**Kick-off: six-axis table arm for the bottle-serving cell**

The cell builders need a six-axis industrial robot arm that picks up, pours and hands over 250 ml glass bottles (54 mm across, 205 mm tall) behind glass, in public view. We supply it with a bottle gripper. Plan for 400 a year. It is a middle-priced product: cost counts, but not at the expense of accuracy.

**Performance**
- Payload 5 kg, gripper included, centred up to 100 mm beyond the tool face. Reach 820 mm to the wrist centre.
- Repeatability 0.1 mm at the tool face.
- At least 180°/s on the three main axes and 280°/s on the wrist axes.
- Waist ±150°, forearm roll ±160°, wrist bend ±100°, tool face ±300°.

**Fit**
- Four M10 anchors on a 160 mm square. The base, with all that is fixed to it, may cover 220 mm by 320 mm of table; cables and hoses may hang behind it.
- Tool face to ISO 9409-1-31.5-4-M5.
- At most 45 kg with gripper. It goes in by hoist and must hang level.
- A separate cabinet feeds it from 230 V single phase, 1,500 W. Shop air is 6 bar.

**Surroundings and safety**
- Indoors, with drips of drink and daily wiping. No motor cable may show outside.
- ISO 10218-1 applies. No axis may drop when power fails, and a runaway on a main axis must not break the structure.
- After a drive is changed on site, the arm must find its zero without measuring equipment.

We have our own machine shop, sheet-metal shop, paint line and assembly hall. Our regular suppliers cover plastics, rubber, foundry and forge work, extrusions, gears, welding, heat treatment, electronics and catalogue drive parts.

## Design

## What 5 kg at full stretch asks of each joint

With the arm level, the payload's centre lies 0.97 m from the shoulder. I allow 13 kg for the upper arm with its drives, 3.5 kg for the elbow, 4 kg for the forearm and 1.5 kg for the wrist. The shoulder then holds 9.81 × (13×0.20 + 3.5×0.38 + 4×0.63 + 1.5×0.79 + 5×0.97) ≈ 122 N·m.

| Joint | Static need, N·m | Motor × ratio × 0.7, N·m | Joint rated / peak, N·m | Speed, and motor rpm at it |
|---|---|---|---|---|
| J1 waist | none | 1.27 × 120 → 107 | 67 / 155 | 240°/s, 4,800 |
| J2 shoulder | 122 | 2.39 × 100 → 167 | 137 / 330 | 200°/s, 3,330 |
| J3 elbow | 45 | 1.27 × 80 → 71 | 63 / 135 | 250°/s, 3,330 |
| J4 roll | 9.5, wrist bent | 0.48 × 80 → 27 | 16 / 43 | 320°/s, 4,270 |
| J5 bend | 9.5 | 0.32 × 80 → 18 | 16 / 43 | 320°/s, 4,270 |
| J6 tool | none on axis | 0.16 × 50 → 5.6 | 5.4 / 18 | 500°/s, 4,170 |

The motors may turn at 5,000 rpm. J1 has only inertia to move, about 9 kg·m² stretched, so 155 N·m brings it to full speed in about 0.25 s, or somewhat longer with the drive's own rotors. Every motor has a spring-applied brake to hold its axis when power fails.

Reach comes from a shoulder 40 mm ahead of the waist, a 380 mm upper arm, and a 400 mm forearm offset by 40 mm: 40 + 380 + √(400² + 40²) = 822 mm.

## Drives that leave room for the cables

| Choice | Taken | Alternative | Why it loses |
|---|---|---|---|
| Reducers | strain wave | planetary, 3 arcmin backlash | 0.000873 rad × 867 mm = 0.76 mm at the tool face |
| J1, J4 motors | beside the axis, 1:1 belt, hollow reducer | on the axis | the motor fills the bore that the harness needs |
| J3 motor | across the trunk, 1:1 belt | on the axis | ends about 100 mm outside the arm's cover |
| J5 motor | 140 mm up the forearm, 1:1 belt | on the axis | ends about 80 mm outside the forearm's cover |
| J2 motor | on the axis, inside the hub | belt | reducer, adapter and motor are 57 + 10 + 125 = 192 mm long and fit a shoulder 228 mm wide; a belt only adds parts |
| Shoulder fork | two bolted cheeks | one-piece fork | hub and reducer span 169 mm and must enter between faces 134 mm apart |

The elbow has the same problem, so the upper arm's right ear is a separate casting. A ball bearing opposite the reducer supports J2, J3 and J5. One ring is pressed and the other slides with 0.5 mm end float, so the reducer alone locates the joint sideways. Cheek and ear take their place from that bearing before their screws are tightened.

## One harness through five joints

Drives lie on the left and cables on the right. The leads rise through a 29 mm acetal tube in J1, pass round the tail of the J2 motor and go through the 66 mm bore of the J3 spigot. A 14.5 mm tube takes them down through J4, and the 32 mm bore of the J5 trunnion takes them to the wrist. Their cores lie loose and greased in braided sleeves, so they slide as a joint twists them. Each link clamps the harness, with a free loop between clamps.

In-line plugs of 7 × 10 mm pass the J4 tube. With these, the encoder plugs and the earth lug undone, the J1 and J4 belts go on over the leads' ends.

## Stops that give way before the castings do

A rigid stop would pass a runaway's blow into the castings and gears. These stops yield and are then replaced.

- **J1:** a 12 mm dog meets a 10 mm post of tough steel. The post yields at a bending moment of 160 N·m, or 11 kN at the dog, and takes 160 × 0.70 rad ≈ 110 J in 40° of bend. Post and dog leave just over 170° each way.
- **J2:** aluminium honeycomb crushes at 2.5 MPa. The front block has about 2,450 mm² at 92 mm from the axis, so it holds back with about 560 N·m and takes about 59 J in 6°. The J1 bearing stands 580 N·m of tilt.
- **J3:** an 8 mm post runs in a groove in the elbow. It yields at 4.9 kN × 56.5 mm ≈ 280 N·m at the joint.

## Pieces at 400 a year

| Pieces | Material | Process | What it asks of the shape |
|---|---|---|---|
| Base, drum, cheeks, upper arm, ear, elbow, forearm | A356 | sand cast, milled, painted | walls about 5 mm, draft, 2.5 mm stock on milled faces |
| J4 mount, neck, wrist body | 6061-T6 | turned or milled, painted | reducer seats cut directly |
| Motor adapters, J5 cap, reducer pulleys | 6061-T6 | turned, milled, anodised | concentric steps |
| Tool flange | stainless 304 | turned, milled | bare, wipeable face |
| J5 shaft, trunnion | C45 | turned | plain journals |
| Stop posts | 42CrMo4 | turned, tempered to 34 HRC, ground | they bend and don't snap |
| Motor plates, panel, lids | steel; 6061 at J4 | laser, tapped | flat outlines |
| Covers | ABS | injection moulded | 2.5 mm shell, 2° draft |
| Gaskets, pads, bushes | foam, rubber | die or laser cut | flat |

Milling the hollow links from solid would waste most of each block and still not reach inside them. Die-casting tools for eight large shapes would have only 400 sets a year to pay for them.

Motors, reducers, belts, bearings, seals, connectors, honeycomb, valve and gripper are bought.

## Holding a bottle

A hollow adapter joins the gripper to the standard tool face. Two rubber-padded fingers grip the bottle, and a stainless rest stands under it. The valve keeps the jaws shut without current. Air runs in an outside conduit, clamped at the base and the adapter so that its pull stays off the tubes.

## Building it and getting back in

1. J1 reducer, motor, belt and drum go onto the base, then the drive cheek.
2. The upper arm, with both large drives inside, slides into the drive cheek. The support cheek closes over its bearing.
3. Elbow housing and ear follow, then the J4 drive.
4. Neck and forearm are joined on the bench. A long driver through the fork's roof screws them to J4.
5. The wrist body is held in the fork while the J5 drive goes in from the left; J6 follows. The harness is plugged and clamped before panel and covers close.

Motor plates slide 2 mm each way to tension the belts. Each joint has a pair of notches that a 3 mm key drops into at zero. The connector panel comes 100 mm off its seat on slack leads.

## Check against the brief

- **Payload:** not shown yet. J2 is tightest, at 122 of 137 N·m on estimated masses; links an eighth heavier, as in a 41 kg arm, would make it 132. Their masses have to be worked out from the model before release.
- **Bottle:** fits, 54 mm between open pads 57 mm apart. The wet grip while pouring has to be worked out. If shop air fails the jaws can let go: a pilot-operated check valve at the gripper must be added. The rest's 24 mm tongue needs a gap under each bottle, to be asked of the cell builders.
- **Reach:** met, 822 mm against 820.
- **Repeatability:** to be tested.
- **Speeds:** met by ratio; the slowest are J2 at 200°/s (180 asked) and the wrist at 320°/s (280).
- **Ranges:** waist ±170° (150° asked) and bend ±120° (100°) met. Roll ±185° and tool ±360° hold for the bare arm. With the gripper's air line fitted, both are held to 100°: **missed**. Pouring stays within that. Question to the buyer, to be settled before release: will 100° do with the gripper on? If not, the air line needs a rotary joint at the tool and a longer loop for the roll.
- **Mounting and tool face:** met, with four M10 on a 160 mm square and four M5 on a 31.5 mm circle. The base covers 196 × 285 mm with its connector and valve; 220 × 320 is allowed.
- **Mass:** open. The budget is 36.5 kg, but the arm may come nearer 41 kg, close under the limit of 45. To be added up piece by piece before release, then weighed.
- **Hoisting:** two M8 eye bolts in the cheeks, arm folded and gripper off. Level hang to be tested.
- **Supply:** to be tested. The motors' ratings add up to 1,850 W, so 1,500 W relies on them not all working fully at once; the draw over the worst cycle has to be worked out first. Shop air is met: the gripper is rated at 6 bar.
- **Drips and wiping:** gaskets, plugs and skirts; to be tested.
- **Hidden motor cables:** met; only the cabinet's own cable and the valve's short lead are seen, behind the base.
- **ISO 10218-1:** to be tested together with the cabinet, which holds the stop circuit.
- **Power failure:** every axis has a brake; their hold is to be tested at assembly.
- **Runaway:** J1's stop takes 110 J. The stretched arm carries ½ × 9 × 4.19² ≈ 79 J at full speed. The post, 78 mm from the axis, gives way over 110 J ÷ (11 kN × 78 mm) ≈ 0.13 rad of the joint, in which the drive's push adds 155 × 0.13 ≈ 20 J. The drive's rotors, at a guess 0.00025 kg·m², turn at 4.19 × 120 ≈ 503 rad/s and add 32 J. That makes 131 J: **missed** at full speed. The stops of J2 and J3 are sized for half speed, and rely on the controller to slow both axes near their ends: **missed** at full speed too. Before release the cabinet needs a safety-rated monitor, separate from that controller, that cuts these drives and drops their brakes when any of the three axes nears its end too fast; its trip points have to be worked out. All three stops to be tested.
- **Zero on site:** a 3 mm key finds it, but how closely isn't shown. Play in J2's notches grows 867 ÷ 75 ≈ 12 times at the tool face, so the notches still need a tolerance.
- **Cost:** not costed.

One weak spot must go: under 20 N·m lies between the J2 stop and the J1 bearing's limit, and honeycomb can crush a tenth harder than ordered. Both J2 blocks must be cut smaller before release; they then take less energy, so their size and the monitor's speed limit have to be worked out together. The J2 brake must be counted in, since once dropped it loads the J1 bearing on top of the block. The model still has the larger J2 blocks, and lacks the monitor, the gripper's check valve and the air line's possible rotary joint and longer loop.

Another weak spot stays open: J4 to J6 have no mechanical stop, so with a brake released J4 and J6 can be turned until harness or air line tears, and J5 until the wrist strikes the forearm. They need stops before release, which the model lacks.

design.py (build123d, millimetres) builds the pieces and their assembly, and ends with product, the parts list, where each made piece names the folder of its shop programs. Its other words: bodies: what moves as one, the first standing still; joins: how the copies of a body hold; joints: a tree, each at 0 in the pose drawn; couples: gears, screws, belts and cables; cables: drawn only; order: each copy with the way it comes from, and how far; show: about six seconds of the product at work; stands: false if it is held, hung or bolted down; mounted: what a wall, door or bench holds; part_of: the larger machine; yearly: how many are made in a year; spec: the ratings, loads, sizes and flows of such a product; drives: what moves each axis; tools: tool points with their payload; tolerances: datums, sizes and fits that matter, by piece. Part 1 of 5:

FILE: design.py
"""Six-axis industrial table arm, 5 kg, 820 mm reach, with a bottle gripper.

Drives and belts lie on the left (-x) of the arm, cables and support bearings on the right.
Each casting has a blank (its outside as poured) and a room (what the sand core keeps free), and is ordered in temper T6.
"""

import math
from collections import namedtuple
from functools import cache

from build123d import *


# ---------------------------------------------------------------- axes
J2_FORWARD = 40
J2_HEIGHT = 355
UPPER_ARM = 380
ELBOW_OFFSET = 40
FOREARM = 400
WRIST = 85
LEAN = 36  # of the upper arm; the forearm hangs plumb and the tool is level

# ---------------------------------------------------------------- shop sizes
WALL = 5
STOCK = 2.5  # left on cast faces that are machined
DRAFT = 1.5
LEAD_IN = 0.5
FIT = 0.04  # play of a pilot, added to the bore
MILLED_FIT = 0.1  # play in a seat that is too wide for the boring head
PRESS = 0.02  # a seat is so much under its pin; a dowel's other hole is as much over
RING_FIT, SLIDE_FIT, END_FLOAT = 0.02, 0.03, 0.5  # one ring of a support bearing is pressed and the other slides, so that the reducer takes the axial load
JOURNAL_BAND, SEAT_BAND = [-0.02, 0.02], "JS6"  # limits of the milled journals and of the bored seat that take the pressed rings
PILOT_DEEP, OUTPUT_PROUD = 3, 4  # a link's pilot on a reducer's output, which stands so far out of its housing
MARK_WIDE, MARK_DEEP = 3, 2  # zero marks: at a joint's zero a 3 mm key drops into a notch on each of its links
DOWEL_SLOT = (6.04, 8)  # points at the bearing that centres the piece, so that the dowel only clocks it
PITCH = {3: 0.5, 4: 0.7, 5: 0.8, 6: 1.0, 8: 1.25, 10: 1.5}
CLEAR = {3: 3.4, 4: 4.5, 5: 5.5, 6: 6.6, 8: 9, 10: 11}
SINK = {3: 6.2, 4: 7.8, 5: 9.5, 6: 11, 8: 14.5}
HEAD = {3: 5.5, 4: 7, 5: 8.5, 6: 10, 8: 13, 10: 16}
CAP, BUTTON, FLANGED, GRUB, SHOULDERED = "ISO4762", "ISO7380", "flanged button screw", "ISO4026", "DIN 923"
KEY_SIZE = {3: 2.5, 4: 3, 5: 4, 6: 5, 8: 6, 10: 8}

# ---------------------------------------------------------------- bought drives
Motor = namedtuple("Motor", "side length flange pilot pcd screw screws cap cap_long shaft shaft_long key collar collar_long sockets")
Sockets = namedtuple("Sockets", "at size way")  # of power and encoder; their plugs leave along way
MOTOR_750 = Motor(80, 125, 8, 70, 90, 6, 4, 52, 22, 19, 35, 6, 22, 14, Sockets(((23, 19, -108), (-23, 19, -108)), (12, 12, 10), (0, 0, -1)))  # short series, with its brake
MOTOR_400 = Motor(60, 118, 7, 50, 70, 5, 4, 52, 22, 14, 30, 5, 0, 0, Sockets(((35, 0, -62), (35, 0, -86)), (10, 18, 14), (0, 1, 0)))
MOTOR_400_END = MOTOR_400._replace(sockets=Sockets(((6, -2, -122), (17, -2, -122)), (10, 14, 8), (0, 1, 0)))
MOTOR_150 = Motor(40, 108, 5, 30, 46, 4, 2, 37, 18, 8, 25, 3, 0, 0, Sockets(((24, 0, -58), (24, 0, -80)), (8, 16, 12), (0, -1, 0)))
MOTOR_100 = Motor(40, 98, 5, 30, 46, 4, 2, 37, 18, 8, 25, 3, 0, 0, Sockets(((24, 0, -48), (24, 0, -70)), (8, 16, 12), (0, -1, 0)))
MOTOR_50 = Motor(40, 82, 5, 30, 46, 4, 2, 36, 18, 8, 20, 3, 10, 8.5, Sockets(((21.75, 0, -30), (21.75, 0, -46)), (3.5, 10, 10), (1, 0, 0)))
MOTOR_PILOT_LONG = 2.5
J6_PLUG_HIGH, J6_PLUG_NECK = 11, (8, 7)

Hollow = namedtuple("Hollow", "od flange pcd screw body depth out length bore shaft out_d out_pcd out_screw out_screws dowel in_d in_pcd")
HOLLOW_32 = Hollow(142, 12, 132, 5, 115, 31.5, 27, 65.5, 36, 45, 96, 70, 5, 12, (5, 14), 52, 44)  # its bearing bears 580 N m of tilt; the J2 stops give way at 550
HOLLOW_25 = Hollow(115, 9, 102, 4, 90, 27.5, 21, 55.5, 29, 35, 76, 57, 4, 12, (4, 12), 42, 35.5)
HOLLOW_17 = Hollow(84, 7, 74, 3, 64, 28.5, 20, 56.5, 19, 24, 54, 40, 3, 12, (3, 12), 32, 25.5)
HOLLOW_SCREWS, HOLLOW_CAM = 12, 8

Cup = namedtuple("Cup", "od flange pcd screw screws body length teeth_d pilot out_d out_long out_pcd out_screw out_screws dowel bore shaft key hub")
CUP_32 = Cup(138, 12, 125, 6, 12, 113, 57, 81, 76, 88, 18, 72, 5, 12, (5, 14), 30, 19, 6, (4, 25.5))
CUP_17 = Cup(76, 6, 69, 3, 8, 62, 22, 43, 40, 48, 8, 34, 3, 8, (3, 12), 16 - PRESS / 2, 8, 2, (2, 16.5))
CUP_14 = Cup(62, 14, 55, 3, 8, 62, 30, 36, 34, 42, 8, 31.5, 3, 12, (2.5, 8), 12, 8, 3, (2.5, 14.5))
RATIO = {"J1": 120, "J2": 100, "J3": 80, "J4": 80, "J5": 80, "J6": 50}

Bearing = namedtuple("Bearing", "bore od wide")
HUB_BEARING = Bearing(120, 136, 8)
EAR_BEARING = Bearing(75, 95, 10)
WRIST_BEARING = Bearing(40, 52, 7)
INPUT_BEARING = Bearing(8, 16, 5)
BALL_PLAY = 0.05
LARGE_SEAL = Bearing(22, 35, 7)
SMALL_SEAL = Bearing(10, 18, 4)
INPUT_SEAL = Bearing(10, 14, 3)
CORD, CORD_GROOVE, CORD_DEEP = 1.5, 2, 1.15  # O-rings in face grooves
O_RING, OUTPUT_RING = {CUP_32: 77, CUP_17: 50, CUP_14: 36}, {CUP_32: 50, CUP_17: 20, CUP_14: 14}  # each inside the ring of screws round it
CUP_SPIGOT, SEAL_STEP = 1.8, 3
INPUT_KEY, KEY_FLOOR, INPUT_COLLAR = (2, 6), 2.8, INPUT_SEAL.bore

BELT_PITCH, BELT_WIDE, BELT_LAND, BELT_BACK = 5, 9, 0.572, 1.168  # HTD 5M
BELT_TOOTH = [(0.58, 1.94), (1.07, 1.61), (1.44, 0.97), (1.53, 0)]
GROOVE_R, GROOVE_DEEP, GROOVE_FLARE, GROOVE_TIP = 1.6, 2.2, 8, 0.48  # HTD 5M groove: bottom radius, depth, angle of the flanks, tip radius
J1_TEETH, LARGE_TEETH, SMALL_TEETH = 40, 34, 25
PULLEY_LONG, PULLEY_PILOT, PULLEY_WEB = 12, 2, 4
PULLEY_FACE, PULLEY_RIM, PULLEY_HUB = 10.4, 1, 7
J5_PULLEY_LONG, J5_PULLEY_RECESS, J5_PULLEY_ROOM, J5_PULLEY_GAP = 11, (14, 2.5), 23, 0.5  # the room is for the cap's boss
J1_CENTRES, J3_CENTRES, J4_CENTRES, J5_CENTRES = 70, 165, 50, 140
POST_LONG, POST_FLATS, POST_STUD = 45, 8, 8
BELT_OUT = 4.5  # from a reducer's input end to the belt's middle
BELT_TAKE_UP = 2  # each way, in the motor plates' slots

Clip = namedtuple("Clip", "bore wide thick screw reach")
LARGE_CLIP, MEDIUM_CLIP, SMALL_CLIP = Clip(13, 12, 1.4, 5, 14.5), Clip(10.5, 10, 1.2, 4, 13), Clip(8.5, 10, 1.2, 4, 12)  # each a little under its bundle
SLEEVE_CLIP = Clip(11.5, 10, 1.2, 4, 13)
# The harness parts at in-line connectors in base and elbow, whose plugs pass the J4 tube
INLINE_SIZE, INLINE_SOCKET, INLINE_PLUG = (7, 10), (-12, 6), 15  # section, the socket's ends and the plug's end
INLINE_KEY = 1.5  # power, encoder and earth each have a coding of their own
INLINE_EAR, INLINE_CUT_OUT = (3, 0.7, 0.5), (7.2, 13)  # width, thickness and barb of the ears that hold a socket in a plate

# ---------------------------------------------------------------- base
FOOT, FOOT_HIGH, FOOT_CORNER = 196, 14, 18
ANCHOR_SQUARE, ANCHOR_SEAT, ANCHOR_WASHER = 160, (22, 1.5), (10.5, 20, 2)  # spot face: diameter and depth
BASE_DOWEL = (80, 60)
RELIEF_WIDE, RELIEF_DEEP = 88, 3
BARREL_R, BASE_HIGH = 93, 196
BOX_HALF, BOX_BACK, BOX_HIGH, BOX_WALL = 58, 140, 186, 15  # connector box
WINDOW_HALF, WINDOW_Z = 42, (22, 172)
DECK, DECK_BOSS_R, DECK_FACED = 12, 73, (8, 144)  # the underside is faced behind the stop post's boss: offset and diameter
FLOOR_HIGH, FLOOR_OPENING = 12, 156
BOTTOM_D, BOTTOM_PCD, SHEET, DRAIN = 176, 166, 2, 5.5
FLAT_GASKET, FLAT_GASKET_GAP = 1, 0.85  # rubber under the connector panel, free and squeezed
PANEL_HALF, PANEL_Z, PANEL_THICK = 54, (10, 182), 4
PANEL_SCREW_X, PANEL_SCREW_Z = 48, (18, 96, 174)
J1_POST_ANGLES = (45, 135, 15, 165)  # between the reducer's screws
J1_PLATE, J1_PLATE_Y, GUIDE, GUIDE_PLAY = 5, (7, 104), 4, 0.4
J1_CLIP_AT = (30, 6)
# The J1 stop is a crush post of tough steel: it yields at 160 N m (11 kN at the dog), takes a runaway's 110 J in 40 degrees of bend, and is then driven out and replaced
J1_STOP_R, STOP_POST, STOP_POST_PROUD, STOP_BOSS = 78, (10, 68), 24.5, (30, 8, 44)
J1_DOG, J1_DOG_Z = (12, 40), 210.5
SLEEVE_D, SLEEVE_BORE, SLEEVE_LONG = 13, 9.5, 22
PLUG_AT, PLUG_SCREWS, PLUG_CUT_OUT = (-20, 116), (32, 103), (35, 86)  # heavy-duty connector, size 16B
PLUG_MODULES = [(20, (4, 5), 6.5, 2.5), (-10, (4, 3), 5.5, 1.6), (-30, (5, 5), 3.2, 1)]  # phases, brakes, signals: place, contacts, their pitch and diameter
BOARD_AT, BOARD_SIZE, BOARD_SCREWS, BOARD_THICK, BOARD_POST = (22, 117), (38, 100), (30, 92), 1.6, 8
ENCODER_SOCKETS_AT = [(7, -30 + 9 * k) for k in range(6)]
CELL_SOCKETS_AT, TRUNK_SOCKET_AT, SOCKET_HIGH = [(-13, -36), (-13, -28)], (0, 36), 6
CELL_D, CELL_LONG, CELL_Z = 17, 33.5, 42
STRAP_SHEET, STRAP_WIDE, STRAP_SCREWS, STRAP_LONG, STRAP_TAB = 1, 20, 54, 64, (22, 7)
STRAP_HALF, STRAP_HIGH, STRAP_FOAM = CELL_D + 0.3, CELL_D + 1, (28, 15, 1.5)
VALVE_AT, VALVE_SIZE, VALVE_SCREWS = (24, 118), (18, 62, 26), 22
LEAD_HOLE_AT, LEAD_HOLE, EARTH_AT = (22, 63), 6.2, [(-36, 27), (36, 27)]
TERMINAL_THICK, TERMINAL_BARREL, TERMINAL_LONG = 0.75, 3.3, {4: 17, 3: 12}
BASE_TIE_AT = (-30, 118)
BASE_PLUGS_AT, BASE_PLUG_PITCH, PANEL_PULL = (-37, 92, 78), 12, 100  # every lead has slack for the panel to come so far off its seat

# ---------------------------------------------------------------- shoulder
DRUM_R, DRUM_Z = 92, (197, 272)
SKIRT_TOP, DRUM_FLOOR, DRUM_ROOF, DRUM_PILOT_R = 222, 12, 7, 1  # the floor carries the arm's whole overturning moment
DRUM_SIDE, DRUM_ROOM_Y, LEDGE_Z, CHEEK_BOSS = 15, -56, 227, (15, 23)
LID_AT, LID_SIZE, LID_SHEET, LID_SCREWS, LID_OPENING = (0, 5, 267), (92, 100), 1.5, (76, 82), (81, 91)  # sunk, so that it stays under the upper arm when a stop is crushed
LID_SHOULDER, LID_SLIDE = 4, 12  # its screws' shoulders; it slides so far back to come free of the front two
CABLE_WINDOW_Y, CABLE_WINDOW_Z, CABLE_WINDOW_R = (-23, 15), (235, 265), 7
BUSH_THICK, BUSH_BORE, BUSH_OVER, BUSH_SLIT = 6, 16, 0.5, 1
CHEEK_X, CHEEK_R = (67, 100), 75
CHEEK_FOOT_Y, CHEEK_FOOT_Z, CHEEK_BEVEL = (-72, 42), 228.5, 7
CHEEK_SCREWS_AT = [(-52, 243), (-36, 259), (28, 243), (28, 261)]
CHEEK_DOWELS_AT = {-1: [(-35, 239), (16, 239)], 1: [(-J2_FORWARD, 239)]}
CHEEK_POCKET_X, CHEEK_SINK = 94, 12
CHAMBER_R, CABLE_WAY_X, CHEEK_EARTH_AT = 58, 82, (-72, 296)
CABLE_WAY_Y = -2  # the cable way's rear wall, inside the land of the cover's gasket
CHEEK_PORT_X, CHEEK_PORT_ANGLE, CHEEK_PORT_ALONG = 94, 201, 64
# Two M8 eye bolts in the cheeks lift the robot, which hangs level in its transport pose: gripper off, upper arm 15 degrees back, elbow folded to the end of its range
EYE_AT, EYE_SEAT, EYE_DEEP = (86, -18, 425), 20.5, 19
SHOULDER_COVER_R, SHOULDER_COVER_FOOT, SHOULDER_COVER_HIGH = 72.5, (48, 76), 14
SHOULDER_COVER_ANGLES = (90, 25, 155, -30, 210)
# Each J2 stop is a rubber pad on a block of aluminium honeycomb, which crushes at an even 2.5 MPa and is then replaced.
# That holds the arm back with 550 N m over 6 degrees, 57 J; the J3 gear takes 240 of them, under its momentary limit
Stop = namedtuple("Stop", "angle half high holes seat slope")  # the arm's angle at contact; the block's right half, across and along the arm; where its seat starts, and the slope up from there
FRONT_STOP = Stop(130.5, ((58, 81, 3), (58, 95, 4), (47, 104, 4)), 17, ((-53, 91), (-40, 91), (40, 91), (53, 91)), 76, 13)
REAR_STOP = Stop(-100.5, ((42, 116, 3), (42, 131, 4), (35, 138, 4)), 22, ((-28, 126), (28, 126)), 114.5, 55)
STOP_PAD, STOP_SKIN, STOP_SEAT = 2, 1, 40
J1_TUBE = (29, 33, 36)  # bore, tube, collar
J4_TUBE = (14.5, 17, 19)
TUBE_WEB, TUBE_GRIP, TUBE_BARB = 4.5, 4.7, (0.3, 1.5)  # the wall that a tube snaps through, its collar's length, its barb
TUBE_SLIT, J1_FINGERS, J4_FINGERS = 3, 28, 16  # four slits make fingers of a tube's head; pinched together, they let the barb out

# ---------------------------------------------------------------- upper arm
HUB_R, HUB_HALF, EAR_R, TRUNK_HALF, BLEND = 75, 66, 63, 50, 110
FLARE, FLARE_HALF, ARM_EDGE = (98, 158), 97, 10
ARM_HALF, EAR_X, EAR_START, CROTCH = 92, 54, 162, 257
SCOOP_R, SCOOP_DEEP, SCOOP_SLOPE = 130, 14, 8
J2_OUTPUT_X, J2_ADAPTER, J2_WEB, J2_WEB_BORE = -93, 10, 13, 110
J2_BEARING_X, HUB_BORE, SPIGOT_BORE, RING_SHOULDER = 68, 108, 66, 3
HUB_BUSH_THICK, RUBBER_OVER, RIBBON = 8, 0.2, (38, 3.8)  # the notch that grips nine cables side by side
MOTOR_TIE_X = 92
STOP_RIBS, STOP_RIB = {-1: 93, 1: 127}, (6, 26)  # behind the walls that meet the J2 pads
J3_SEAT_X, J3_RING, J3_RING_R, J3_BEARING_X = -53, 14, 58, 56
J3_MOTOR_X, J3_PLATE, J3_PLATE_SIZE, J3_PLATE_SCREWS = -68, 5, (66, 88), (32, 48, 74)  # the pair of screws toward the reducer stands between the belt's strands
STRIP_X, STRIP_HALF = 40, 31  # ledges that take the support ear
EAR_SCREWS_AT = [(side * 38, along) for side in (-1, 1) for along in (194, 244)]
EAR_DOWEL_AT = (39, 219)
EAR_WINDOW = (56, 169, 232)
ARM_COVER_INSET, ARM_COVER_START, ARM_COVER_HIGH = 2, 164, 13
ARM_COVER_AT = [(-40, 178), (40, 178), (-40, 264), (40, 264), (-53, UPPER_ARM), (53, UPPER_ARM), (0, UPPER_ARM + 53), (-40, 206), (40, 206)]
# The J3 stop is a crush post like that of J1. Its head runs in a groove of the elbow; it yields at 81 N m (4.9 kN, 280 N m at the joint) and takes 29 J in 6 degrees
J3_STOP_R, J3_POST, J3_POST_HEAD, J3_POST_ROOM, J3_POST_FREE = 56.5, (8, 40), (10, 7), (17, 10), 10  # the slot in the ear in which it is free to bend
J3_GROOVE, J3_GROOVE_DEEP, J3_GROOVE_ENDS = 11, 9, (-60, 190)
SADDLE_ALONG, SADDLE_SCREWS, SADDLE_X, SADDLE_GAP, SADDLE_SEAT = 244, 44, 70, (29, 3.8), (58, 16)

# ---------------------------------------------------------------- elbow and neck
ELBOW_HALF, ELBOW_Y, ELBOW_Z, ELBOW_CORNER = 52, (-89, 66), (-66, 72), 45
ELBOW_FLOOR, ELBOW_RIGHT_WALL, ELBOW_WEB, ELBOW_OPENING = 7, 8, 6.5, 86
ELBOW_SEAT = 4.5  # the web under the J3 output screws, whose heads stay 2.4 off the J4 belt
ELBOW_WINDOW = (60, 80)
ELBOW_COVER_SIZE, ELBOW_COVER_SCREWS, ELBOW_COVER_HIGH = (92, 120), (76, 93), 7
CAP_SIZE, CAP_SCREWS, CAP_Y, CAP_HIGH = (97, 146), (78, 122), -14, 23
MOUNT_HALF, MOUNT_Y, MOUNT_THICK, MOUNT_CORNER = 49, (-48, 52), 9, 8
MOUNT_SCREWS_AT = [(-40, -40), (40, -40), (-33, 44), (33, 44)]
MOUNT_DOWELS_AT = [(-28, -41), (41, 28)]
J4_POST_R, J4_POST_ANGLES, BRIDGE, ELBOW_CLIP_X = 38, (225, 315, 45), 4, 15.5
PLUG_PLATE, PLUG_PLATE_SIZE, PLUG_ROW_Y, PLUG_PITCH = 1.5, ((-23.5, 23.5), (-40, -13.5)), -31, 9  # from the J4 axis
PLUG_POST, PLUG_POSTS_AT = 40, [(-14, -18), (2, -18)]
SLOTS, EARTH_SLOT = {"J5": (1, 3), "J6": (2, 0)}, 4  # in the plug plate: power, then encoder
NECK_D, NECK_WAIST, NECK_FOOT_D, NECK_BAND, NECK_FLANGE = 99, 90, 97, 12, 10
NECK_WEB, NECK_BORE, NECK_PILOT, NECK_SEAT, NECK_PCD = 8, 62, 70, 16, 81
NECK_POCKET_WIDE, NECK_POCKET_HIGH, NECK_POCKET_R = 13, 40, 35.5
NECK_SKIRT, NECK_ACCESS = (91, 11), 9  # a hole from the skirt's floor to each pocket lets screw and driver straight in
NECK_DOWEL, NECK_PLUG_Z = (4, 14), 80.5

# ---------------------------------------------------------------- forearm and wrist
FORE_HIGH, FORE_HALF, FORE_DEEP, TIP_R = 238, 61, 50, 46
FORE_FLAT, FORE_BEVEL, FORE_ROOF, FORE_WALL = 42, 5, 12, 5.5
FORK_HALF, FORK_ROOF, FORE_FACET = 33, [(0, 55), (22, 57, 25), (44, 68, 10), (55, 88)], 18
FORK_HOLE, FORK_SEAT, FORK_BOSS = 46, (50, 4), (58, 10)  # a driver's way through the fork's roof to the J4 output screws
PLATE_PAD, PLATE_PAD_Z, PORT_AT = (80, 34), 201, (33, 202)
FORE_COVER_INSET, FORE_COVER_TOP, FORE_COVER_HIGH = 2.2, 235, 10.5
FORE_COVER_Z = (48, 128, 210)
J5_OUTPUT_X, J5_CAP, J5_MOTOR_X, J5_PLATE = -27, 6.5, -42, 4
J5_BOSS, J5_RELIEF = (21, 3), (20, 0.5)  # on the cap's outside, and in its spigot opposite the wave generator's hub
J5_RING, J5_RING_GROOVE = (13.5, 1, 3), (16.8, 1.1)  # bore, thickness and gap of the ring that retains the cap's bearing, and its groove to DIN 472
J5_PLATE_SIZE, J5_PLATE_SCREWS, J5_WINDOW = (52, 76), (20, 38, 62), (60, 48)  # the pair of screws toward the reducer stands between the belt's strands
TRUNNION_X, TRUNNION_FLANGE, TRUNNION_D, TRUNNION_PCD, TRUNNION_PILOT, TRUNNION_BORE = 41, 4, 62, 54, 44, 32
WRIST_HALF, WRIST_R, WRIST_Z, NOSE_Z = 31.5, 40, (-33, 29), 38
WRIST_ROOM, WRIST_ROOM_R, WRIST_SINK, LEAD_SLOT = 41, 4.5, 23.5, (16, 26, 52)  # the slot opens the shoulder of the J5 support bearing
J6_ADAPTER, J6_DOWEL_R, SHAFT_ROOM = 6, 26.5, (12, 4)
WRIST_EARTH_AT, WRIST_EARTH_TURN = (-24.3, -4), -23
WRIST_CAP_SIZE, WRIST_CAP_SCREWS, WRIST_CAP_HIGH = (62, 52), (49, 30), 15
FLANGE_D, FLANGE_RECESS, FLANGE_RECESS_DEEP, FLANGE_PCD, FLANGE_PIN = 40, 20, 6, 31.5, 5  # ISO 9409-1-31.5-4-M5
FLANGE_ANGLES, FLANGE_SINK = (75, 105, 165, 195, 255, 285), 3.5
J6_MARK_R, J6_KEYWAY, FLANGE_LUG = 32, (17, 14, 6), (10, 3)  # the J6 zero key lies just outside the reducer, in a keyway under the wrist and in a lug of the flange

# ---------------------------------------------------------------- covers
COVER_WALL, GASKET, GASKET_GAP, GASKET_WIDE, COVER_SEAT = 2.5, 1.5, 1, 3, 4
TIE_MOUNT_D, TIE_MOUNT_HIGH, TIE_MOUNT_SEAT, TIE_MOUNT_SLOT = 13, 12, 4.5, (5.2, 1.8)
TIE_WIDE, TIE_THICK, TIE_ASIDE, TIE_EYE = 4.8, 1.3, 6.5, (7.4, 2)
ARM_TIE, BASE_TIE = (12, 46, 18), (4, 17, 17)  # heights of the screw's seat and of the conduit, and the loop's bore: the base's tie is drawn tight
ELBOW_COVER_CREASE, ELBOW_COVER_SLOPE = 39, 5

# ---------------------------------------------------------------- gripper; z runs out from the tool flange
ADAPTER_D, ADAPTER_BORE, ADAPTER_LONG, ADAPTER_FLOOR = 50, 42, 40, 8
ADAPTER_FLANGE_D, ADAPTER_FLANGE = 72, 6
ADAPTER_FLAT, ADAPTER_FLAT_LONG = 24, 22  # for the clip that clamps the air line's sleeve
GRIPPER_SCREWS, GRIPPER_FOOT = (56, 25), 19  # its screws go in from the jaws' end, and bear this far from the adapter
GRIPPER_SIZE, GRIPPER_RAIL = (70, 36, 85), (84, 16, 10)
JAW_SIZE, JAW_X, JAW_SCREWS_Z = (10, 14, 26), 14, (9, 20)
JAW_RANGE = [-2, 9]  # from the grip on the bottle
BOTTLE_Z, BOTTLE_DOWN = 230, 85
BOTTLE = [(0, 0), (23, 0), (27, 5), (27, 45), (24.5, 62), (24.5, 90), (27, 104), (27, 112), (23, 135), (16, 170), (13, 192), (14, 197), (13, 205)]
GLASS, DRINK_LEVEL = 2.5, 165
FINGER_THICK, FINGER_HIGH, FINGER_BOW, FINGER_TIP_X = 7, 12, (64, 198), 34
GRIP_LONG, GRIP_HIGH, GRIP_Y, GRIP_R = 28, 25, -20, 24.2
PORTS_Z = (58, 100)
REST_SHEET, REST_WIDE, REST_TONGUE, REST_Z, REST_SCREWS_Z = 3, 50, 24, (70, 178, 258), (82, 110)
CONDUIT, SLEEVED, AIR_TUBE, LEADS = 18, 12, 4, (5, 4)  # leads: a motor's power and encoder

# ---------------------------------------------------------------- sizes that follow
J1_OUTPUT_Z = BASE_HIGH + HOLLOW_32.out
DRUM_FLOOR_Z = SKIRT_TOP + DRUM_FLOOR
DRUM_WEB = DRUM_FLOOR_Z - J1_OUTPUT_Z
J1_PLATE_Z = BASE_HIGH - DECK - POST_LONG - J1_PLATE
J2_UNIT_X = J2_OUTPUT_X + CUP_32.length
J2_MOTOR_X = J2_UNIT_X + J2_ADAPTER
J2_SPIGOT_X = J2_BEARING_X + HUB_BEARING.wide
J3_OUTPUT_X = J3_SEAT_X + HOLLOW_25.out
J3_MOTOR_ALONG = UPPER_ARM - J3_CENTRES
J3_PIN_X = ELBOW_HALF - J3_GROOVE_DEEP + 1 + J3_POST[1]
J4_SEAT_Z = ELBOW_Z[0] - MOUNT_THICK
J4_OUTPUT_Z = J4_SEAT_Z - HOLLOW_17.out
BRIDGE_Z = ELBOW_Z[0] + POST_LONG
NECK_LONG = FOREARM - FORE_HIGH + J4_SEAT_Z - 1
NECK_WEB_Z = FOREARM - FORE_HIGH + J4_OUTPUT_Z
FORE_WEB_X = -FORK_HALF - FORE_WALL - 0.5
J5_UNIT_X = J5_OUTPUT_X - CUP_17.length
J5_SEAT_X = J5_UNIT_X + CUP_17.flange
J5_BEARING_Z = -J5_CAP - J5_PULLEY_GAP
J5_SHOULDER_Z = J5_BEARING_Z + INPUT_BEARING.wide
J5_RELIEF_Z = CUP_SPIGOT - J5_RELIEF[1]
J6_UNIT_Z = NOSE_Z + J6_ADAPTER
FLANGE_THICK = WRIST - J6_UNIT_Z - CUP_14.length
JAW_Z = ADAPTER_LONG + GRIPPER_SIZE[2] + GRIPPER_RAIL[2]

X, Y, Z = Vector(1, 0, 0), Vector(0, 1, 0), Vector(0, 0, 1)
UP = (Align.CENTER, Align.CENTER, Align.MIN)
DOWN = (Align.CENTER, Align.CENTER, Align.MAX)
FRONT, TO_REAR = Plane.XZ.location, Rot(0, 0, 90)
CUT, KEEP = Mode.SUBTRACT, Mode.INTERSECT
FAR = 600


# ================================================================ ways to place and to cut
def facing(point, way):
    """A place at point whose z looks along way."""
    return Plane(point, x_dir=Y if abs(way.X) > 0.5 else X, z_dir=way).location


def side(x, way, y=0, z=0):
    """A place on the left (way -1) or right face of a link, its y pointing up the link."""
    return Plane((x, y, z), x_dir=Y * way, z_dir=X * way).location


def spots(place, points):
    return [place * Pos(*point) for point in points]


def around(place, pcd, angles):
    return [place * Rot(0, 0, angle) * Pos(pcd / 2, 0) for angle in angles]


def ring(place, pcd, count, start=0):
    return around(place, pcd, [start + 360 * k / count for k in range(count)])


def corners(wide, high):
    return [(x * wide / 2, y * high / 2) for x in (-1, 1) for y in (-1, 1)]


def polar(radius, angle):
    return (radius * math.cos(math.radians(angle)), radius * math.sin(math.radians(angle)))


def plate_screws(sizes, way):
    """The four screws of a motor plate; its belt leaves toward way along y."""
    inside, outside, along = sizes
    return [(x * wide / 2, y * way * along / 2) for x in (-1, 1) for y, wide in ((1, inside), (-1, outside))]


def raised(places, height):
    return [place * Pos(0, 0, height) for place in places]


def flipped(places):
    return [place * Rot(180, 0, 0) for place in places]


def polygon(*points):
    """A sketch through (x, y) points. A third number rounds that corner, or chamfers it if negative."""
    with BuildSketch() as sketch:
        Polygon(*[point[:2] for point in points], align=None)
        for x, y, size in [point for point in points if len(point) > 2]:
            corner = sketch.vertices().sort_by_distance((x, y, 0))[0]
            fillet(corner, size) if size > 0 else chamfer(corner, -size)
    return sketch.sketch


def symmetric(*points):
    """The polygon whose right half runs through these points."""
    return polygon(*points, *[(-point[0], *point[1:]) for point in reversed(points) if point[0]])


def panel(xs, ys, radius):
    return polygon((xs[0], ys[0], radius), (xs[1], ys[0], radius), (xs[1], ys[1], radius), (xs[0], ys[1], radius))


def centred(size, radius):
    return panel((-size[0] / 2, size[0] / 2), (-size[1] / 2, size[1] / 2), radius)


def arch(radius, left, right, corner):
    """A circle about the origin, joined by tangents to a base below it."""
    ends = [polar(radius, math.degrees(math.atan2(y, x) + way * math.acos(radius / math.hypot(x, y)))) for (x, y), way in ((left, -1), (right, 1))]
    with BuildSketch() as sketch:
        with BuildLine():
            FilletPolyline(ends[0], left, right, ends[1], radius=corner)
            ThreePointArc(ends[1], (0, radius), ends[0])
        make_face()
    return sketch.sketch


def inset(outline, distance):
    with BuildSketch() as sketch:
        add(outline)
        offset(amount=-distance)
    return sketch.sketch


def turned(*points, place=Location(), mode=Mode.ADD):
    """Revolves a (radius, z) outline about the z of place."""
    revolve(place * (Plane.XZ * polygon(*points)), Axis(place), mode=mode)


def drafted(place, outline, long, angle=DRAFT, both=False, mode=Mode.ADD):
    """Extrudes an outline along the z of place, narrowing by angle; both ways from there if asked."""
    prism = Solid.extrude_taper(outline.face(), (0, 0, long), angle)
    add(place * (prism + prism.mirror(Plane.XY) if both else prism), mode=mode)


def rod(places, d, long, mode=Mode.ADD):
    """Cylinders that stand on the places; they hang below them if long is negative."""
    with Locations(*places):
        Cylinder(d / 2, abs(long), align=UP if long > 0 else DOWN, mode=mode)


def block(xs, ys, zs, mode=Mode.ADD):
    with Locations((min(xs), min(ys), min(zs))):
        Box(*[abs(b - a) for a, b in (xs, ys, zs)], align=Align.MIN, mode=mode)


def faced(place):
    """Takes off all that stands above place."""
    with Locations(place):
        Box(2 * FAR, 2 * FAR, FAR, align=UP, mode=CUT)


def seat(place, d, deep, corner=0):
    """A bore with a lead-in at its mouth, and a radius in its corner if asked."""
    floor = (d / 2, -deep, corner) if corner else (d / 2, -deep)
    turned((0, 0), (d / 2 + LEAD_IN, 0), (d / 2, -LEAD_IN), floor, (0, -deep), place=place, mode=CUT)


def pilot(output, unit, corner=0):
    """Centres a link on a reducer's output; output lies on its face and looks at the reducer."""
    seat(output * Pos(0, 0, PILOT_DEEP), unit.out_d + FIT, PILOT_DEEP, corner)


def output_dowel(face, unit):
    """The place of the dowel that clocks a link, between two of the screws in a reducer's output face."""
    return around(face, unit.out_pcd, [180 - 180 / unit.out_screws])


def zero_mark(place, long, deep=MARK_DEEP):
    """A notch that starts at place and runs out along its x."""
    with BuildSketch(place * Pos(long / 2, 0, 1)) as notch:
        SlotCenterToCenter(long, MARK_WIDE)
    extrude(notch.sketch, -deep - 1, mode=CUT)


def dowel_slot(place):
    return place * centred(DOWEL_SLOT, 2.9)


def journal(end, bearing, clear_to):
    """Turns a spigot down for a bearing, from its end to a shoulder."""
    radius = (bearing.bore + RING_FIT) / 2
    turned((radius - LEAD_IN, 0), (radius, -LEAD_IN), (radius, -bearing.wide), (clear_to, -bearing.wide), (clear_to, 0), place=end, mode=CUT)


def ring_groove(face, bore):
    """The groove for an O-ring of this bore."""
    inner, outer = ((bore + CORD + way * CORD_GROOVE) / 2 for way in (-1, 1))
    turned((inner, 0), (outer, 0), (outer, -CORD_DEEP), (inner, -CORD_DEEP), place=face, mode=CUT)


def drilled(places, d, deep):
    rod(places, d, -deep, CUT)


def blind(places, d, deep):
    """Holes that end in the point of a 140 degree drill."""
    drilled(places, d, deep)
    with Locations(*flipped(raised(places, -deep))):
        Cone(d / 2, 0, d / 2 * math.tan(math.radians(20)), align=UP, mode=CUT)


def tapped(places, size, deep):
    """Blind threads, drilled three pitches deeper."""
    drilled(places, size, deep)
    blind(places, size - PITCH[size], deep + 3 * PITCH[size])


def sunk(places, size, deep, head):
    """Clearance holes with the screw's head sunk by head."""
    drilled(places, CLEAR[size], deep)
    drilled(places, SINK[size], head)


def pitch_radius(teeth):
    return teeth * BELT_PITCH / (2 * math.pi)


def input_end(unit):
    """How far the input end of a hollow reducer lies below its seat."""
    return unit.length - unit.out - 1


# ================================================================ frames of the links, in the pose drawn
ARM = Pos(0, -J2_FORWARD, J2_HEIGHT) * Rot(LEAN, 0, 0)
ELBOW = ARM * Pos(0, 0, UPPER_ARM) * Rot(-LEAN, 0, 0)
FORE = ELBOW * Pos(0, -ELBOW_OFFSET, -FOREARM)
NECK = FORE * Pos(0, 0, FORE_HIGH) * Rot(0, 0, 45)
HAND = FORE * Rot(90, 0, 0)
TOOL = HAND * Pos(0, 0, WRIST)

# ---------------------------------------------------------------- places of units and screws, each in the frame of its link
J1_UNIT = Pos(0, 0, BASE_HIGH)
ANCHOR_LONG = FOOT_HIGH - ANCHOR_SEAT[1] + ANCHOR_WASHER[2]
ANCHORS = spots(Pos(0, 0, FOOT_HIGH - ANCHOR_SEAT[1]), corners(ANCHOR_SQUARE, ANCHOR_SQUARE))
BOTTOM_SCREWS = ring(facing((0, 0, RELIEF_DEEP + SHEET), -Z), BOTTOM_PCD, 6)
PANEL = Plane((0, BOX_BACK + FLAT_GASKET_GAP + PANEL_THICK, 0), x_dir=X, z_dir=-Y).location  # z looks into the base
PANEL_INSIDE = Pos(0, 0, PANEL_THICK)
PANEL_SCREWS_AT = [(way * PANEL_SCREW_X, z) for way in (-1, 1) for z in PANEL_SCREW_Z]
J1_POSTS_AT = [polar(HOLLOW_32.pcd / 2, angle) for angle in J1_POST_ANGLES]
J1_POSTS = flipped(spots(Pos(0, 0, BASE_HIGH - DECK), J1_POSTS_AT))
J1_CLIPS = [(Pos(way * J1_CLIP_AT[0], J1_CLIP_AT[1]) * Rot(0, 0, 90 - way * 90) * Rot(180, 0, 0), clip) for way, clip in ((-1, LARGE_CLIP), (1, MEDIUM_CLIP))]  # under the J1 guide
STOP_POST_AT = Pos(0, -J1_STOP_R, BASE_HIGH)
BASE_TIE_SEAT = Pos(*BASE_TIE_AT, BOX_HIGH - 1) * Rot(0, 0, 90)

J2_CENTRE = (-J2_FORWARD, J2_HEIGHT)
DRUM_TOP, DRUM_FLOOR_AT, LID_SEAT = Pos(0, 0, DRUM_Z[1]), Pos(0, 0, DRUM_FLOOR_Z), Pos(*LID_AT)
STOPS = {stop: Pos(0, *J2_CENTRE) * Rot(stop.angle, 0, 0) * Plane(way * (TRUNK_HALF + STOP_PAD + stop.high) * Y, x_dir=way * X, z_dir=-way * Y).location
         for stop, way in ((FRONT_STOP, -1), (REAR_STOP, 1))}  # their seats; y runs along the arm as it meets them
LID = LID_SEAT * Pos(0, 0, GASKET_GAP)
BUSH = side(CHEEK_X[0] - DRUM_SIDE, 1, sum(CABLE_WINDOW_Y) / 2, sum(CABLE_WINDOW_Z) / 2)
EYES = {way: Pos(way * EYE_AT[0], *EYE_AT[1:]) for way in (-1, 1)}
CHEEK_EARTH = side(CHEEK_X[1], 1, *CHEEK_EARTH_AT) * Rot(0, 0, -90)
CHEEK_PORT = side(CHEEK_PORT_X, 1, *J2_CENTRE) * Rot(0, 0, CHEEK_PORT_ANGLE) * facing((CHEEK_R - 1, CHEEK_PORT_ALONG, 0), X)

J2_UNIT = side(J2_UNIT_X, -1)
J3_UNIT = side(J3_SEAT_X, 1, z=UPPER_ARM) * Rot(0, 0, 15)
J3_MOTOR = side(J3_MOTOR_X, -1, z=J3_MOTOR_ALONG)
J3_PLATE_AT, J5_PLATE_AT = plate_screws(J3_PLATE_SCREWS, 1), plate_screws(J5_PLATE_SCREWS, -1)
J3_POST_ROOT = side(EAR_X, -1, z=UPPER_ARM - J3_STOP_R)
SADDLE_HOLES = spots(side(SADDLE_X, 1, z=SADDLE_ALONG), [(-SADDLE_SCREWS / 2, 0), (SADDLE_SCREWS / 2, 0)])

ELBOW_FRONT = facing((0, ELBOW_Y[0], 0), -Y)
ELBOW_TOP = Pos(0, CAP_Y, ELBOW_Z[1])
MOUNT = Pos(0, -ELBOW_OFFSET, J4_SEAT_Z)
J4_UNIT = MOUNT * Rot(180, 0, 0)
J4_POSTS_AT = [polar(J4_POST_R, angle) for angle in J4_POST_ANGLES]
J4_GUIDE = Pos(0, -ELBOW_OFFSET, BRIDGE_Z + BRIDGE)
PLUGS_AT = [(k * PLUG_PITCH, PLUG_ROW_Y) for k in range(-2, 3)]
NECK_PLUG = facing((0.1 - NECK_D / 2, 0, NECK_PLUG_Z), -X)

J5_UNIT = side(J5_UNIT_X, 1) * Rot(0, 0, 22.5)
J5_MOTOR = side(J5_MOTOR_X, -1, z=J5_CENTRES)
FORK_UNDER = facing((0, 0, FORK_ROOF[0][1]), -Z)
PORT = facing((PORT_AT[0], -FORE_DEEP - 1, PORT_AT[1]), -Y)
WEB_CLIP, FORE_CLIP = side(WALL + FORE_WEB_X, 1, y=-MEDIUM_CLIP.reach, z=205), side(WALL + FORE_WEB_X, 1, y=-20, z=95) * Rot(0, 0, 180)
NECK_DOWEL_AT = Pos(0, NECK_PCD / 2)  # on the forearm's top
J6_UNIT = Pos(0, 0, J6_UNIT_Z) * Rot(0, 0, 22.5)
J6_DOWELS = spots(Pos(0, 0, NOSE_Z), [(0, -J6_DOWEL_R), (0, J6_DOWEL_R)])
WRIST_BACK = facing((0, 0, WRIST_Z[0]), -Z)
WRIST_EARTH = WRIST_BACK * Pos(*WRIST_EARTH_AT) * Rot(0, 0, WRIST_EARTH_TURN)
ADAPTER_CLIP = Plane((0, ADAPTER_FLAT, ADAPTER_FLOOR / 2), x_dir=Z, z_dir=Y).location

# the reducers' output faces, each looking into the link that it carries
J1_FACE, J2_FACE = Pos(0, 0, J1_OUTPUT_Z), side(J2_OUTPUT_X, -1, *J2_CENTRE)
J3_FACE, J4_FACE = side(J3_OUTPUT_X, 1) * Rot(0, 0, 15), Pos(0, 0, NECK_WEB_Z) * Rot(0, 0, -45) * Rot(180, 0, 0)
J5_FACE, J6_FACE = side(J5_OUTPUT_X, 1) * Rot(0, 0, 22.5), Rot(0, 0, 15)

# The zero marks meet with the upper arm upright, the forearm level and the tool in line with it; place and length on each link, and at J6 a depth of its own
MARKS = {
    "base": (J1_UNIT * TO_REAR * Pos(BARREL_R - 7, 0), 7), "drum": (Pos(0, 0, DRUM_Z[0]) * TO_REAR * Rot(180, 0, 0) * Pos(DRUM_R - 8, 0), 11),
    "drive cheek": (side(-CHEEK_X[0], 1, *J2_CENTRE) * Pos(CHEEK_R - 2, 0), 5), "hub": (side(-HUB_HALF, -1) * Rot(0, 0, 180) * Pos(HUB_R - 2, 0), 5),
    "ear": (side(-EAR_X - 0.5, 1, z=UPPER_ARM) * Pos(EAR_R - 1.5, 0), 5), "elbow": (side(-ELBOW_HALF, -1) * TO_REAR * Pos(EAR_R, 0), 12),
    "mount": (TO_REAR * Rot(180, 0, 0) * Pos(NECK_D / 2 - 1.5, 0), 7), "neck": (Pos(0, 0, NECK_LONG) * Rot(0, 0, 45) * Pos(NECK_D / 2 - 1.5, 0), 5),
    "fork": (facing((-FORK_HALF - 4, -TIP_R, 0), -Y), 7), "wrist": (side(-WRIST_HALF, -1) * Rot(0, 0, 180) * Pos(WRIST_R - 2.5, 0), 6),
    "belly": (facing((0, -J6_MARK_R - J6_KEYWAY[2], J6_KEYWAY[0]), -Y) * TO_REAR, *J6_KEYWAY[1:]), "flange": (facing((0, -J6_MARK_R, 0), -Z) * TO_REAR, 4, FLANGE_LUG[1] + 0.5),
}


def on_cheek(points, x, way):
    return [side(x * way, way, y, z) for y, z in points]


def motor_holes(place, motor):
    return ring(place, motor.pcd, motor.screws, 45)


def motor_section(motor):
    with BuildSketch() as section:
        add(centred((motor.side, motor.side), 1))
        Circle((motor.pcd + HEAD[motor.screw]) / 2 + (motor.screws > 2), mode=KEEP)
    return section.sketch


# ================================================================ base
def barrel_outline(wall=0, back=BOX_BACK + 8):
    with BuildSketch() as outline:
        with Locations(TO_REAR):
            Circle(BARREL_R - wall)
        add(panel((wall - BOX_HALF, BOX_HALF - wall), (0, back), 6))
        fillet([v for v in outline.vertices() if abs(math.hypot(v.X, v.Y) - BARREL_R + wall) < 0.01 and v.Y > 1], 14 + wall)
    return outline.sketch


def barrel_radius(z, wall=0):
    return BARREL_R - wall - (z + STOCK) * math.tan(math.radians(1))


@cache
def base_blank():
    floor, top = Pos(0, 0, -STOCK), BASE_HIGH + STOCK
    with BuildPart() as base:
        drafted(floor, centred((FOOT, FOOT), FOOT_CORNER), FOOT_HIGH + STOCK, 2)
        fillet(base.faces().sort_by(Axis.Z)[-1].edges(), 2)
        drafted(floor, barrel_outline(), BOX_HIGH + STOCK, 1)
        turned((0, BOX_HIGH), (barrel_radius(BOX_HIGH), BOX_HIGH), (barrel_radius(top) - 0.1, top), (0, top), place=TO_REAR)
        turned((0, 0), (BARREL_R + 2, 0), (BARREL_R + 2, FOOT_HIGH), (barrel_radius(FOOT_HIGH + 4), FOOT_HIGH + 4), (0, FOOT_HIGH + 4), place=TO_REAR)
        faced(facing((0, BOX_BACK + STOCK, 0), Y))
    return base.part


@cache
def base_room():
    low, roof = BOX_HIGH - WALL, BASE_HIGH - 7
    with BuildPart() as room:
        drafted(Pos(0, 0, -STOCK), barrel_outline(WALL, BOX_BACK - BOX_WALL + 3), BOX_HIGH - WALL + STOCK, 1)
        turned((0, low), (barrel_radius(low, WALL), low), (barrel_radius(roof, WALL) - 0.5, roof, 4), (DECK_BOSS_R + 3, roof), (DECK_BOSS_R, BASE_HIGH - DECK - STOCK), (0, BASE_HIGH - DECK - STOCK), place=TO_REAR)
        faced(facing((0, 0, FLOOR_HIGH), -Z))
        extrude(STOP_POST_AT * panel((-STOP_BOSS[0] / 2, STOP_BOSS[0] / 2), (-20, STOP_BOSS[1]), 7), -STOP_BOSS[2], mode=CUT)
        rod([BASE_TIE_SEAT], 16, -14, CUT)
        rod([Pos(0, 0, -STOCK)], FLOOR_OPENING, 2 * FLOOR_HIGH)
        rod([Pos(0, 0, BASE_HIGH + STOCK)], HOLLOW_32.body - 2 * STOCK, -2 * DECK)
        extrude(facing((0, BOX_BACK + STOCK, 0), Y) * Rot(0, 0, 180) * panel((-WINDOW_HALF, WINDOW_HALF), WINDOW_Z, 3), -2 * BOX_WALL)
    return room.part

def make_base():
    with BuildPart() as base:
        add(base_blank())
        add(base_room(), mode=CUT)
        # underside: four pads, the bottom plate's seat, anchors and dowels
        faced(facing((0, 0, 0), -Z))
        block((-RELIEF_WIDE / 2, RELIEF_WIDE / 2), (-FAR, FAR), (0, RELIEF_DEEP), CUT)
        block((-FAR, FAR), (-RELIEF_WIDE / 2, RELIEF_WIDE / 2), (0, RELIEF_DEEP), CUT)
        rod([Location()], BOTTOM_D + 1, RELIEF_DEEP + SHEET, CUT)
        drilled(BOTTOM_SCREWS, 4, FLOOR_HIGH - RELIEF_DEEP)
        drilled(ANCHORS, CLEAR[10], FOOT_HIGH)
        rod(ANCHORS, *ANCHOR_SEAT, CUT)
        blind(flipped(spots(Location(), [(-BASE_DOWEL[0], BASE_DOWEL[1]), BASE_DOWEL])), 6 + PRESS, 9)
        # deck: seat of the J1 reducer
        faced(J1_UNIT)
        rod([Pos(0, DECK_FACED[0], BASE_HIGH - DECK)], DECK_FACED[1], -2 * STOCK, CUT)
        seat(J1_UNIT, HOLLOW_32.body, DECK)
        drilled(ring(J1_UNIT, HOLLOW_32.pcd, HOLLOW_SCREWS), HOLLOW_32.screw, DECK + STOCK)
        drilled(J1_POSTS, 5, DECK)
        drilled([STOP_POST_AT], STOP_POST[0] - PRESS, STOP_BOSS[2])
        zero_mark(*MARKS["base"])
        # connector box
        faced(facing((0, BOX_BACK, 0), Y))
        tapped(flipped(spots(PANEL * Pos(0, 0, PANEL_THICK + FLAT_GASKET_GAP), PANEL_SCREWS_AT)), 4, 8.5)
        rod([BASE_TIE_SEAT], 14, 2, CUT)
        tapped([BASE_TIE_SEAT], 4, 8)
    return base.part


# ================================================================ shoulder
def stop_hollow(stop, wall=0):
    """The side view of the hollow that is cast in the drum for a J2 stop, widened by a wall."""
    (run, rise), end = polar(DRUM_R, stop.slope), stop.seat + STOP_SEAT
    outline = polygon((stop.seat - run, STOCK + rise), (stop.seat, STOCK), (end - 2 * STOCK, STOCK), (end, -STOCK / 2), (FAR, 0), (FAR, FAR))
    return STOPS[stop] * (Plane.YZ * (inset(outline, -wall) if wall else outline))


def lid_opening():
    with BuildSketch() as opening:
        SlotOverall(*reversed(LID_OPENING), rotation=90)
    return opening.sketch


@cache
def drum_blank():
    low, high, flat, lid = DRUM_Z[0] - STOCK, DRUM_Z[1] + STOCK, CHEEK_X[0] + STOCK, LID_SIZE[0] / 2 + 1 - STOCK
    with BuildPart() as hollows:
        for stop in STOPS:
            extrude(stop_hollow(stop), DRUM_R, both=True)
        faced(facing((0, 0, LEDGE_Z), -Z))
    with BuildPart() as drum:
        turned((0, low), (DRUM_R, low), (DRUM_R - 1.5, high, 6), (0, high))
        add(hollows.part, mode=CUT)
        extrude(Plane.XZ * symmetric((lid - 0.3, LID_AT[2] + STOCK), (lid, high + 1)), FAR, both=True, mode=CUT)
        for way in (-1, 1):
            extrude(Plane.XZ * polygon((way * (flat + 1), LEDGE_Z), (way * FAR, LEDGE_Z), (way * FAR, high + 1), (way * flat, high + 1)), FAR, both=True, mode=CUT)
    return drum.part


@cache
def drum_room():
    floor, roof, radius = DRUM_FLOOR_Z, LID_AT[2] - DRUM_ROOF, DRUM_R - WALL - 1.5
    screws, opening = floor + STOCK, LID_OPENING[0] / 2
    with BuildPart() as room:
        turned((0, screws), (opening + 2, screws), (opening + 8, floor), (radius, floor, 4), (radius, roof, 4), (0, roof))
        for stop in STOPS:
            extrude(stop_hollow(stop, DRUM_ROOF + STOCK), DRUM_R, both=True, mode=CUT)
        block((DRUM_SIDE - CHEEK_X[0], CHEEK_X[0] - DRUM_SIDE), (DRUM_ROOM_Y, FAR), (0, FAR), KEEP)
        extrude(Pos(0, J1_STOP_R, floor) * panel((-13, 13), (-12, 20), 11), roof - floor, mode=CUT)  # column of the stop's dog
        for way in (-1, 1):
            drilled(on_cheek(CHEEK_SCREWS_AT, CHEEK_X[0], way), *CHEEK_BOSS)
        rod([Pos(0, 0, LID_AT[2] + STOCK)], 2 * (opening - STOCK), -2 * DRUM_ROOF)
        # under the skirt lies the J1 reducer; a boss takes its output
        low, boss, rim = DRUM_Z[0] - STOCK, J1_OUTPUT_Z - PILOT_DEEP - STOCK, HOLLOW_32.out_d / 2 + 5
        turned((0, low), (DRUM_R - WALL, low), (DRUM_R - WALL - 0.5, SKIRT_TOP, 2), (rim + 4, SKIRT_TOP), (rim, boss), (0, boss))
        rod([Pos(0, 0, low)], J1_TUBE[2] - 2 * STOCK, screws + 1 - low)
    return room.part


def make_drum():
    output, lid = facing((0, 0, J1_OUTPUT_Z), -Z), LID_SIZE[0] / 2 + 1
    with BuildPart() as drum:
        add(drum_blank())
        add(drum_room(), mode=CUT)
        # underside: pilot and dowel on the J1 output, the stop's dog
        faced(facing((0, 0, DRUM_Z[0]), -Z))
        rod([output * Pos(0, 0, PILOT_DEEP)], HOLLOW_32.body + 2, 2 * STOCK, CUT)
        pilot(output, HOLLOW_32, DRUM_PILOT_R)
        drilled([output], HOLLOW_32.shaft + 3, DRUM_WEB - TUBE_WEB)
        drilled(ring(output, HOLLOW_32.out_pcd, HOLLOW_32.out_screws), CLEAR[HOLLOW_32.out_screw], DRUM_WEB + STOCK)
        rod(output_dowel(J1_FACE, HOLLOW_32), HOLLOW_32.dowel[0] - PRESS, DRUM_WEB, CUT)
        blind([facing((0, J1_STOP_R, SKIRT_TOP), -Z)], J1_DOG[0] - PRESS, J1_DOG_Z + J1_DOG[1] + 1 - SKIRT_TOP)
        zero_mark(*MARKS["drum"])
        # top: the lid's seat, and the way in to harness and output screws
        faced(DRUM_TOP)
        block((-lid, lid), (-FAR, FAR), (LID_AT[2], FAR), CUT)
        rod([DRUM_FLOOR_AT], LID_OPENING[0], FAR, CUT)
        extrude(LID_SEAT * lid_opening(), -DRUM_ROOF - 0.5, mode=CUT)
        seat(DRUM_FLOOR_AT, J1_TUBE[2], DRUM_WEB)
        drilled(spots(LID_SEAT, corners(*LID_SCREWS)), 3, DRUM_ROOF)
        # seats of the J2 stops
        for stop, place in STOPS.items():
            extrude(place * Pos(0, stop.seat + STOP_SEAT / 2) * centred((FAR, STOP_SEAT), 1), 2 * STOCK, mode=CUT)
            tapped(spots(place, stop.holes), 3, DRUM_ROOF)
        # the cheeks' seats
        for way in (-1, 1):
            block((way * CHEEK_X[0], way * FAR), (-FAR, FAR), (LEDGE_Z + 0.5, FAR), CUT)
            tapped(on_cheek(CHEEK_SCREWS_AT, CHEEK_X[0], way), 8, DRUM_SIDE + 1)
            blind(on_cheek(CHEEK_DOWELS_AT[way], CHEEK_X[0], way), 6 - PRESS, 9)
        extrude(side(CHEEK_X[0], 1) * panel(CABLE_WINDOW_Y, CABLE_WINDOW_Z, CABLE_WINDOW_R), -DRUM_SIDE - 0.5, mode=CUT)
    return drum.part


def shoulder_cover_outline():
    half, down = SHOULDER_COVER_FOOT
    return arch(SHOULDER_COVER_R, (-half, -down), (half, -down), 22)


def shoulder_cover_holes():
    return [polar(SHOULDER_COVER_R - 8, angle) for angle in SHOULDER_COVER_ANGLES]


@cache
def cheek_blank(way):
    """The left (-1) or right cheek."""
    inner, outer = CHEEK_X[0] - STOCK, CHEEK_X[1] + STOCK
    outline = arch(CHEEK_R, *[(y + J2_FORWARD, CHEEK_FOOT_Z - J2_HEIGHT) for y in CHEEK_FOOT_Y], 8)
    with BuildPart() as cheek:
        drafted(side(inner, 1, *J2_CENTRE), outline, outer - inner)
        faced(Pos(outer, 0, CHEEK_FOOT_Z + CHEEK_BEVEL) * Rot(0, 120, 0))
        if way < 0:
            mirror(about=Plane.YZ, mode=Mode.REPLACE)
    return cheek.part


@cache
def drive_cheek_room():
    """The bell round the J2 reducer and a pocket in the foot."""
    inner = CHEEK_X[0] - STOCK
    rim, deep = CUP_32.body / 2 - 0.5, -J2_OUTPUT_X - inner - STOCK - PILOT_DEEP
    with BuildPart() as room:
        turned((0, 0), (rim, 0), (rim - 1, -deep, 2), (0, -deep), place=side(-inner, 1, *J2_CENTRE))
        pocket = polygon((-22, 241, 5), (6, 241, 5), (6, 268, 5), (22, 282, 3), (14, 298, 3), (-40, 290, 10), (-76, 296, 3), (-68, 274, 4), (-22, 274, 6))
        drafted(side(-inner, -1), pocket.mirror(Plane.YZ), CHEEK_POCKET_X - inner, 2)
    return room.part


@cache
def support_cheek_room():
    """The chamber round the J2 motor's tail, and the cable way from there to the drum's window."""
    inner, outer, low, high = CHEEK_X[0] - STOCK, CHEEK_X[1] + STOCK, *CABLE_WINDOW_Z
    deep, bore = J2_SPIGOT_X - 2 - inner, HUB_BEARING.od / 2 - STOCK
    way = polygon((inner, low), (CHEEK_POCKET_X, low + 3, 12), (CHEEK_POCKET_X, 277, 6), (outer, 286), (outer, 335), (CABLE_WAY_X, 335), (CABLE_WAY_X, 283, 4), (75, 276, 6), (73, high, 4), (inner, high))
    with BuildPart() as room:
        extrude(Plane.XZ * way, FAR, both=True)
        extrude(Plane.YZ * polygon((CABLE_WINDOW_Y[0], low - 1), (CABLE_WINDOW_Y[1], low - 1), (CABLE_WINDOW_Y[1], 270, 6), (CABLE_WAY_Y, 280, 6), (CABLE_WAY_Y, 336), (-58, 336), (-58, 284, 10), (CABLE_WINDOW_Y[0], 270, 10)), FAR, mode=KEEP)
        turned((0, 0), (bore, 0), (bore - 0.5, -deep, 2), (CHAMBER_R, -deep), (CHAMBER_R, inner - outer), (0, inner - outer), place=side(inner, -1, *J2_CENTRE))
    return room.part


def cheek_fixings(way):
    """Cuts what both cheeks have: two flat faces, the screws of the foot, the threads of the cover and of a lifting eye."""
    faced(side(way * CHEEK_X[0], -way))
    faced(side(way * CHEEK_X[1], way))
    sunk(on_cheek(CHEEK_SCREWS_AT, CHEEK_X[1], way), 8, CHEEK_X[1] - CHEEK_X[0], CHEEK_SINK)
    tapped(spots(side(way * CHEEK_X[1], way, *J2_CENTRE), shoulder_cover_holes()), 4, 10)
    rod([EYES[way]], EYE_SEAT, 10, CUT)
    drilled([EYES[way]], 8, EYE_DEEP)


def make_drive_cheek():
    output = side(J2_OUTPUT_X, 1, *J2_CENTRE)
    with BuildPart() as cheek:
        add(cheek_blank(-1))
        add(drive_cheek_room(), mode=CUT)
        cheek_fixings(-1)
        # dowels of the foot; pilot and dowel on the J2 output
        blind(flipped(on_cheek(CHEEK_DOWELS_AT[-1], CHEEK_X[0], -1)), 6 + PRESS, 9)
        seat(side(-CHEEK_X[0], 1, *J2_CENTRE), CUP_32.body + 4, -J2_OUTPUT_X - CHEEK_X[0] - PILOT_DEEP)
        pilot(output, CUP_32)
        rod(output_dowel(J2_FACE, CUP_32), CUP_32.dowel[0] - PRESS, CHEEK_X[1], CUT)
        zero_mark(*MARKS["drive cheek"])
        ring_groove(output, OUTPUT_RING[CUP_32])
        drilled(ring(output, CUP_32.out_pcd, CUP_32.out_screws), CLEAR[5], CHEEK_X[1])
    return cheek.part
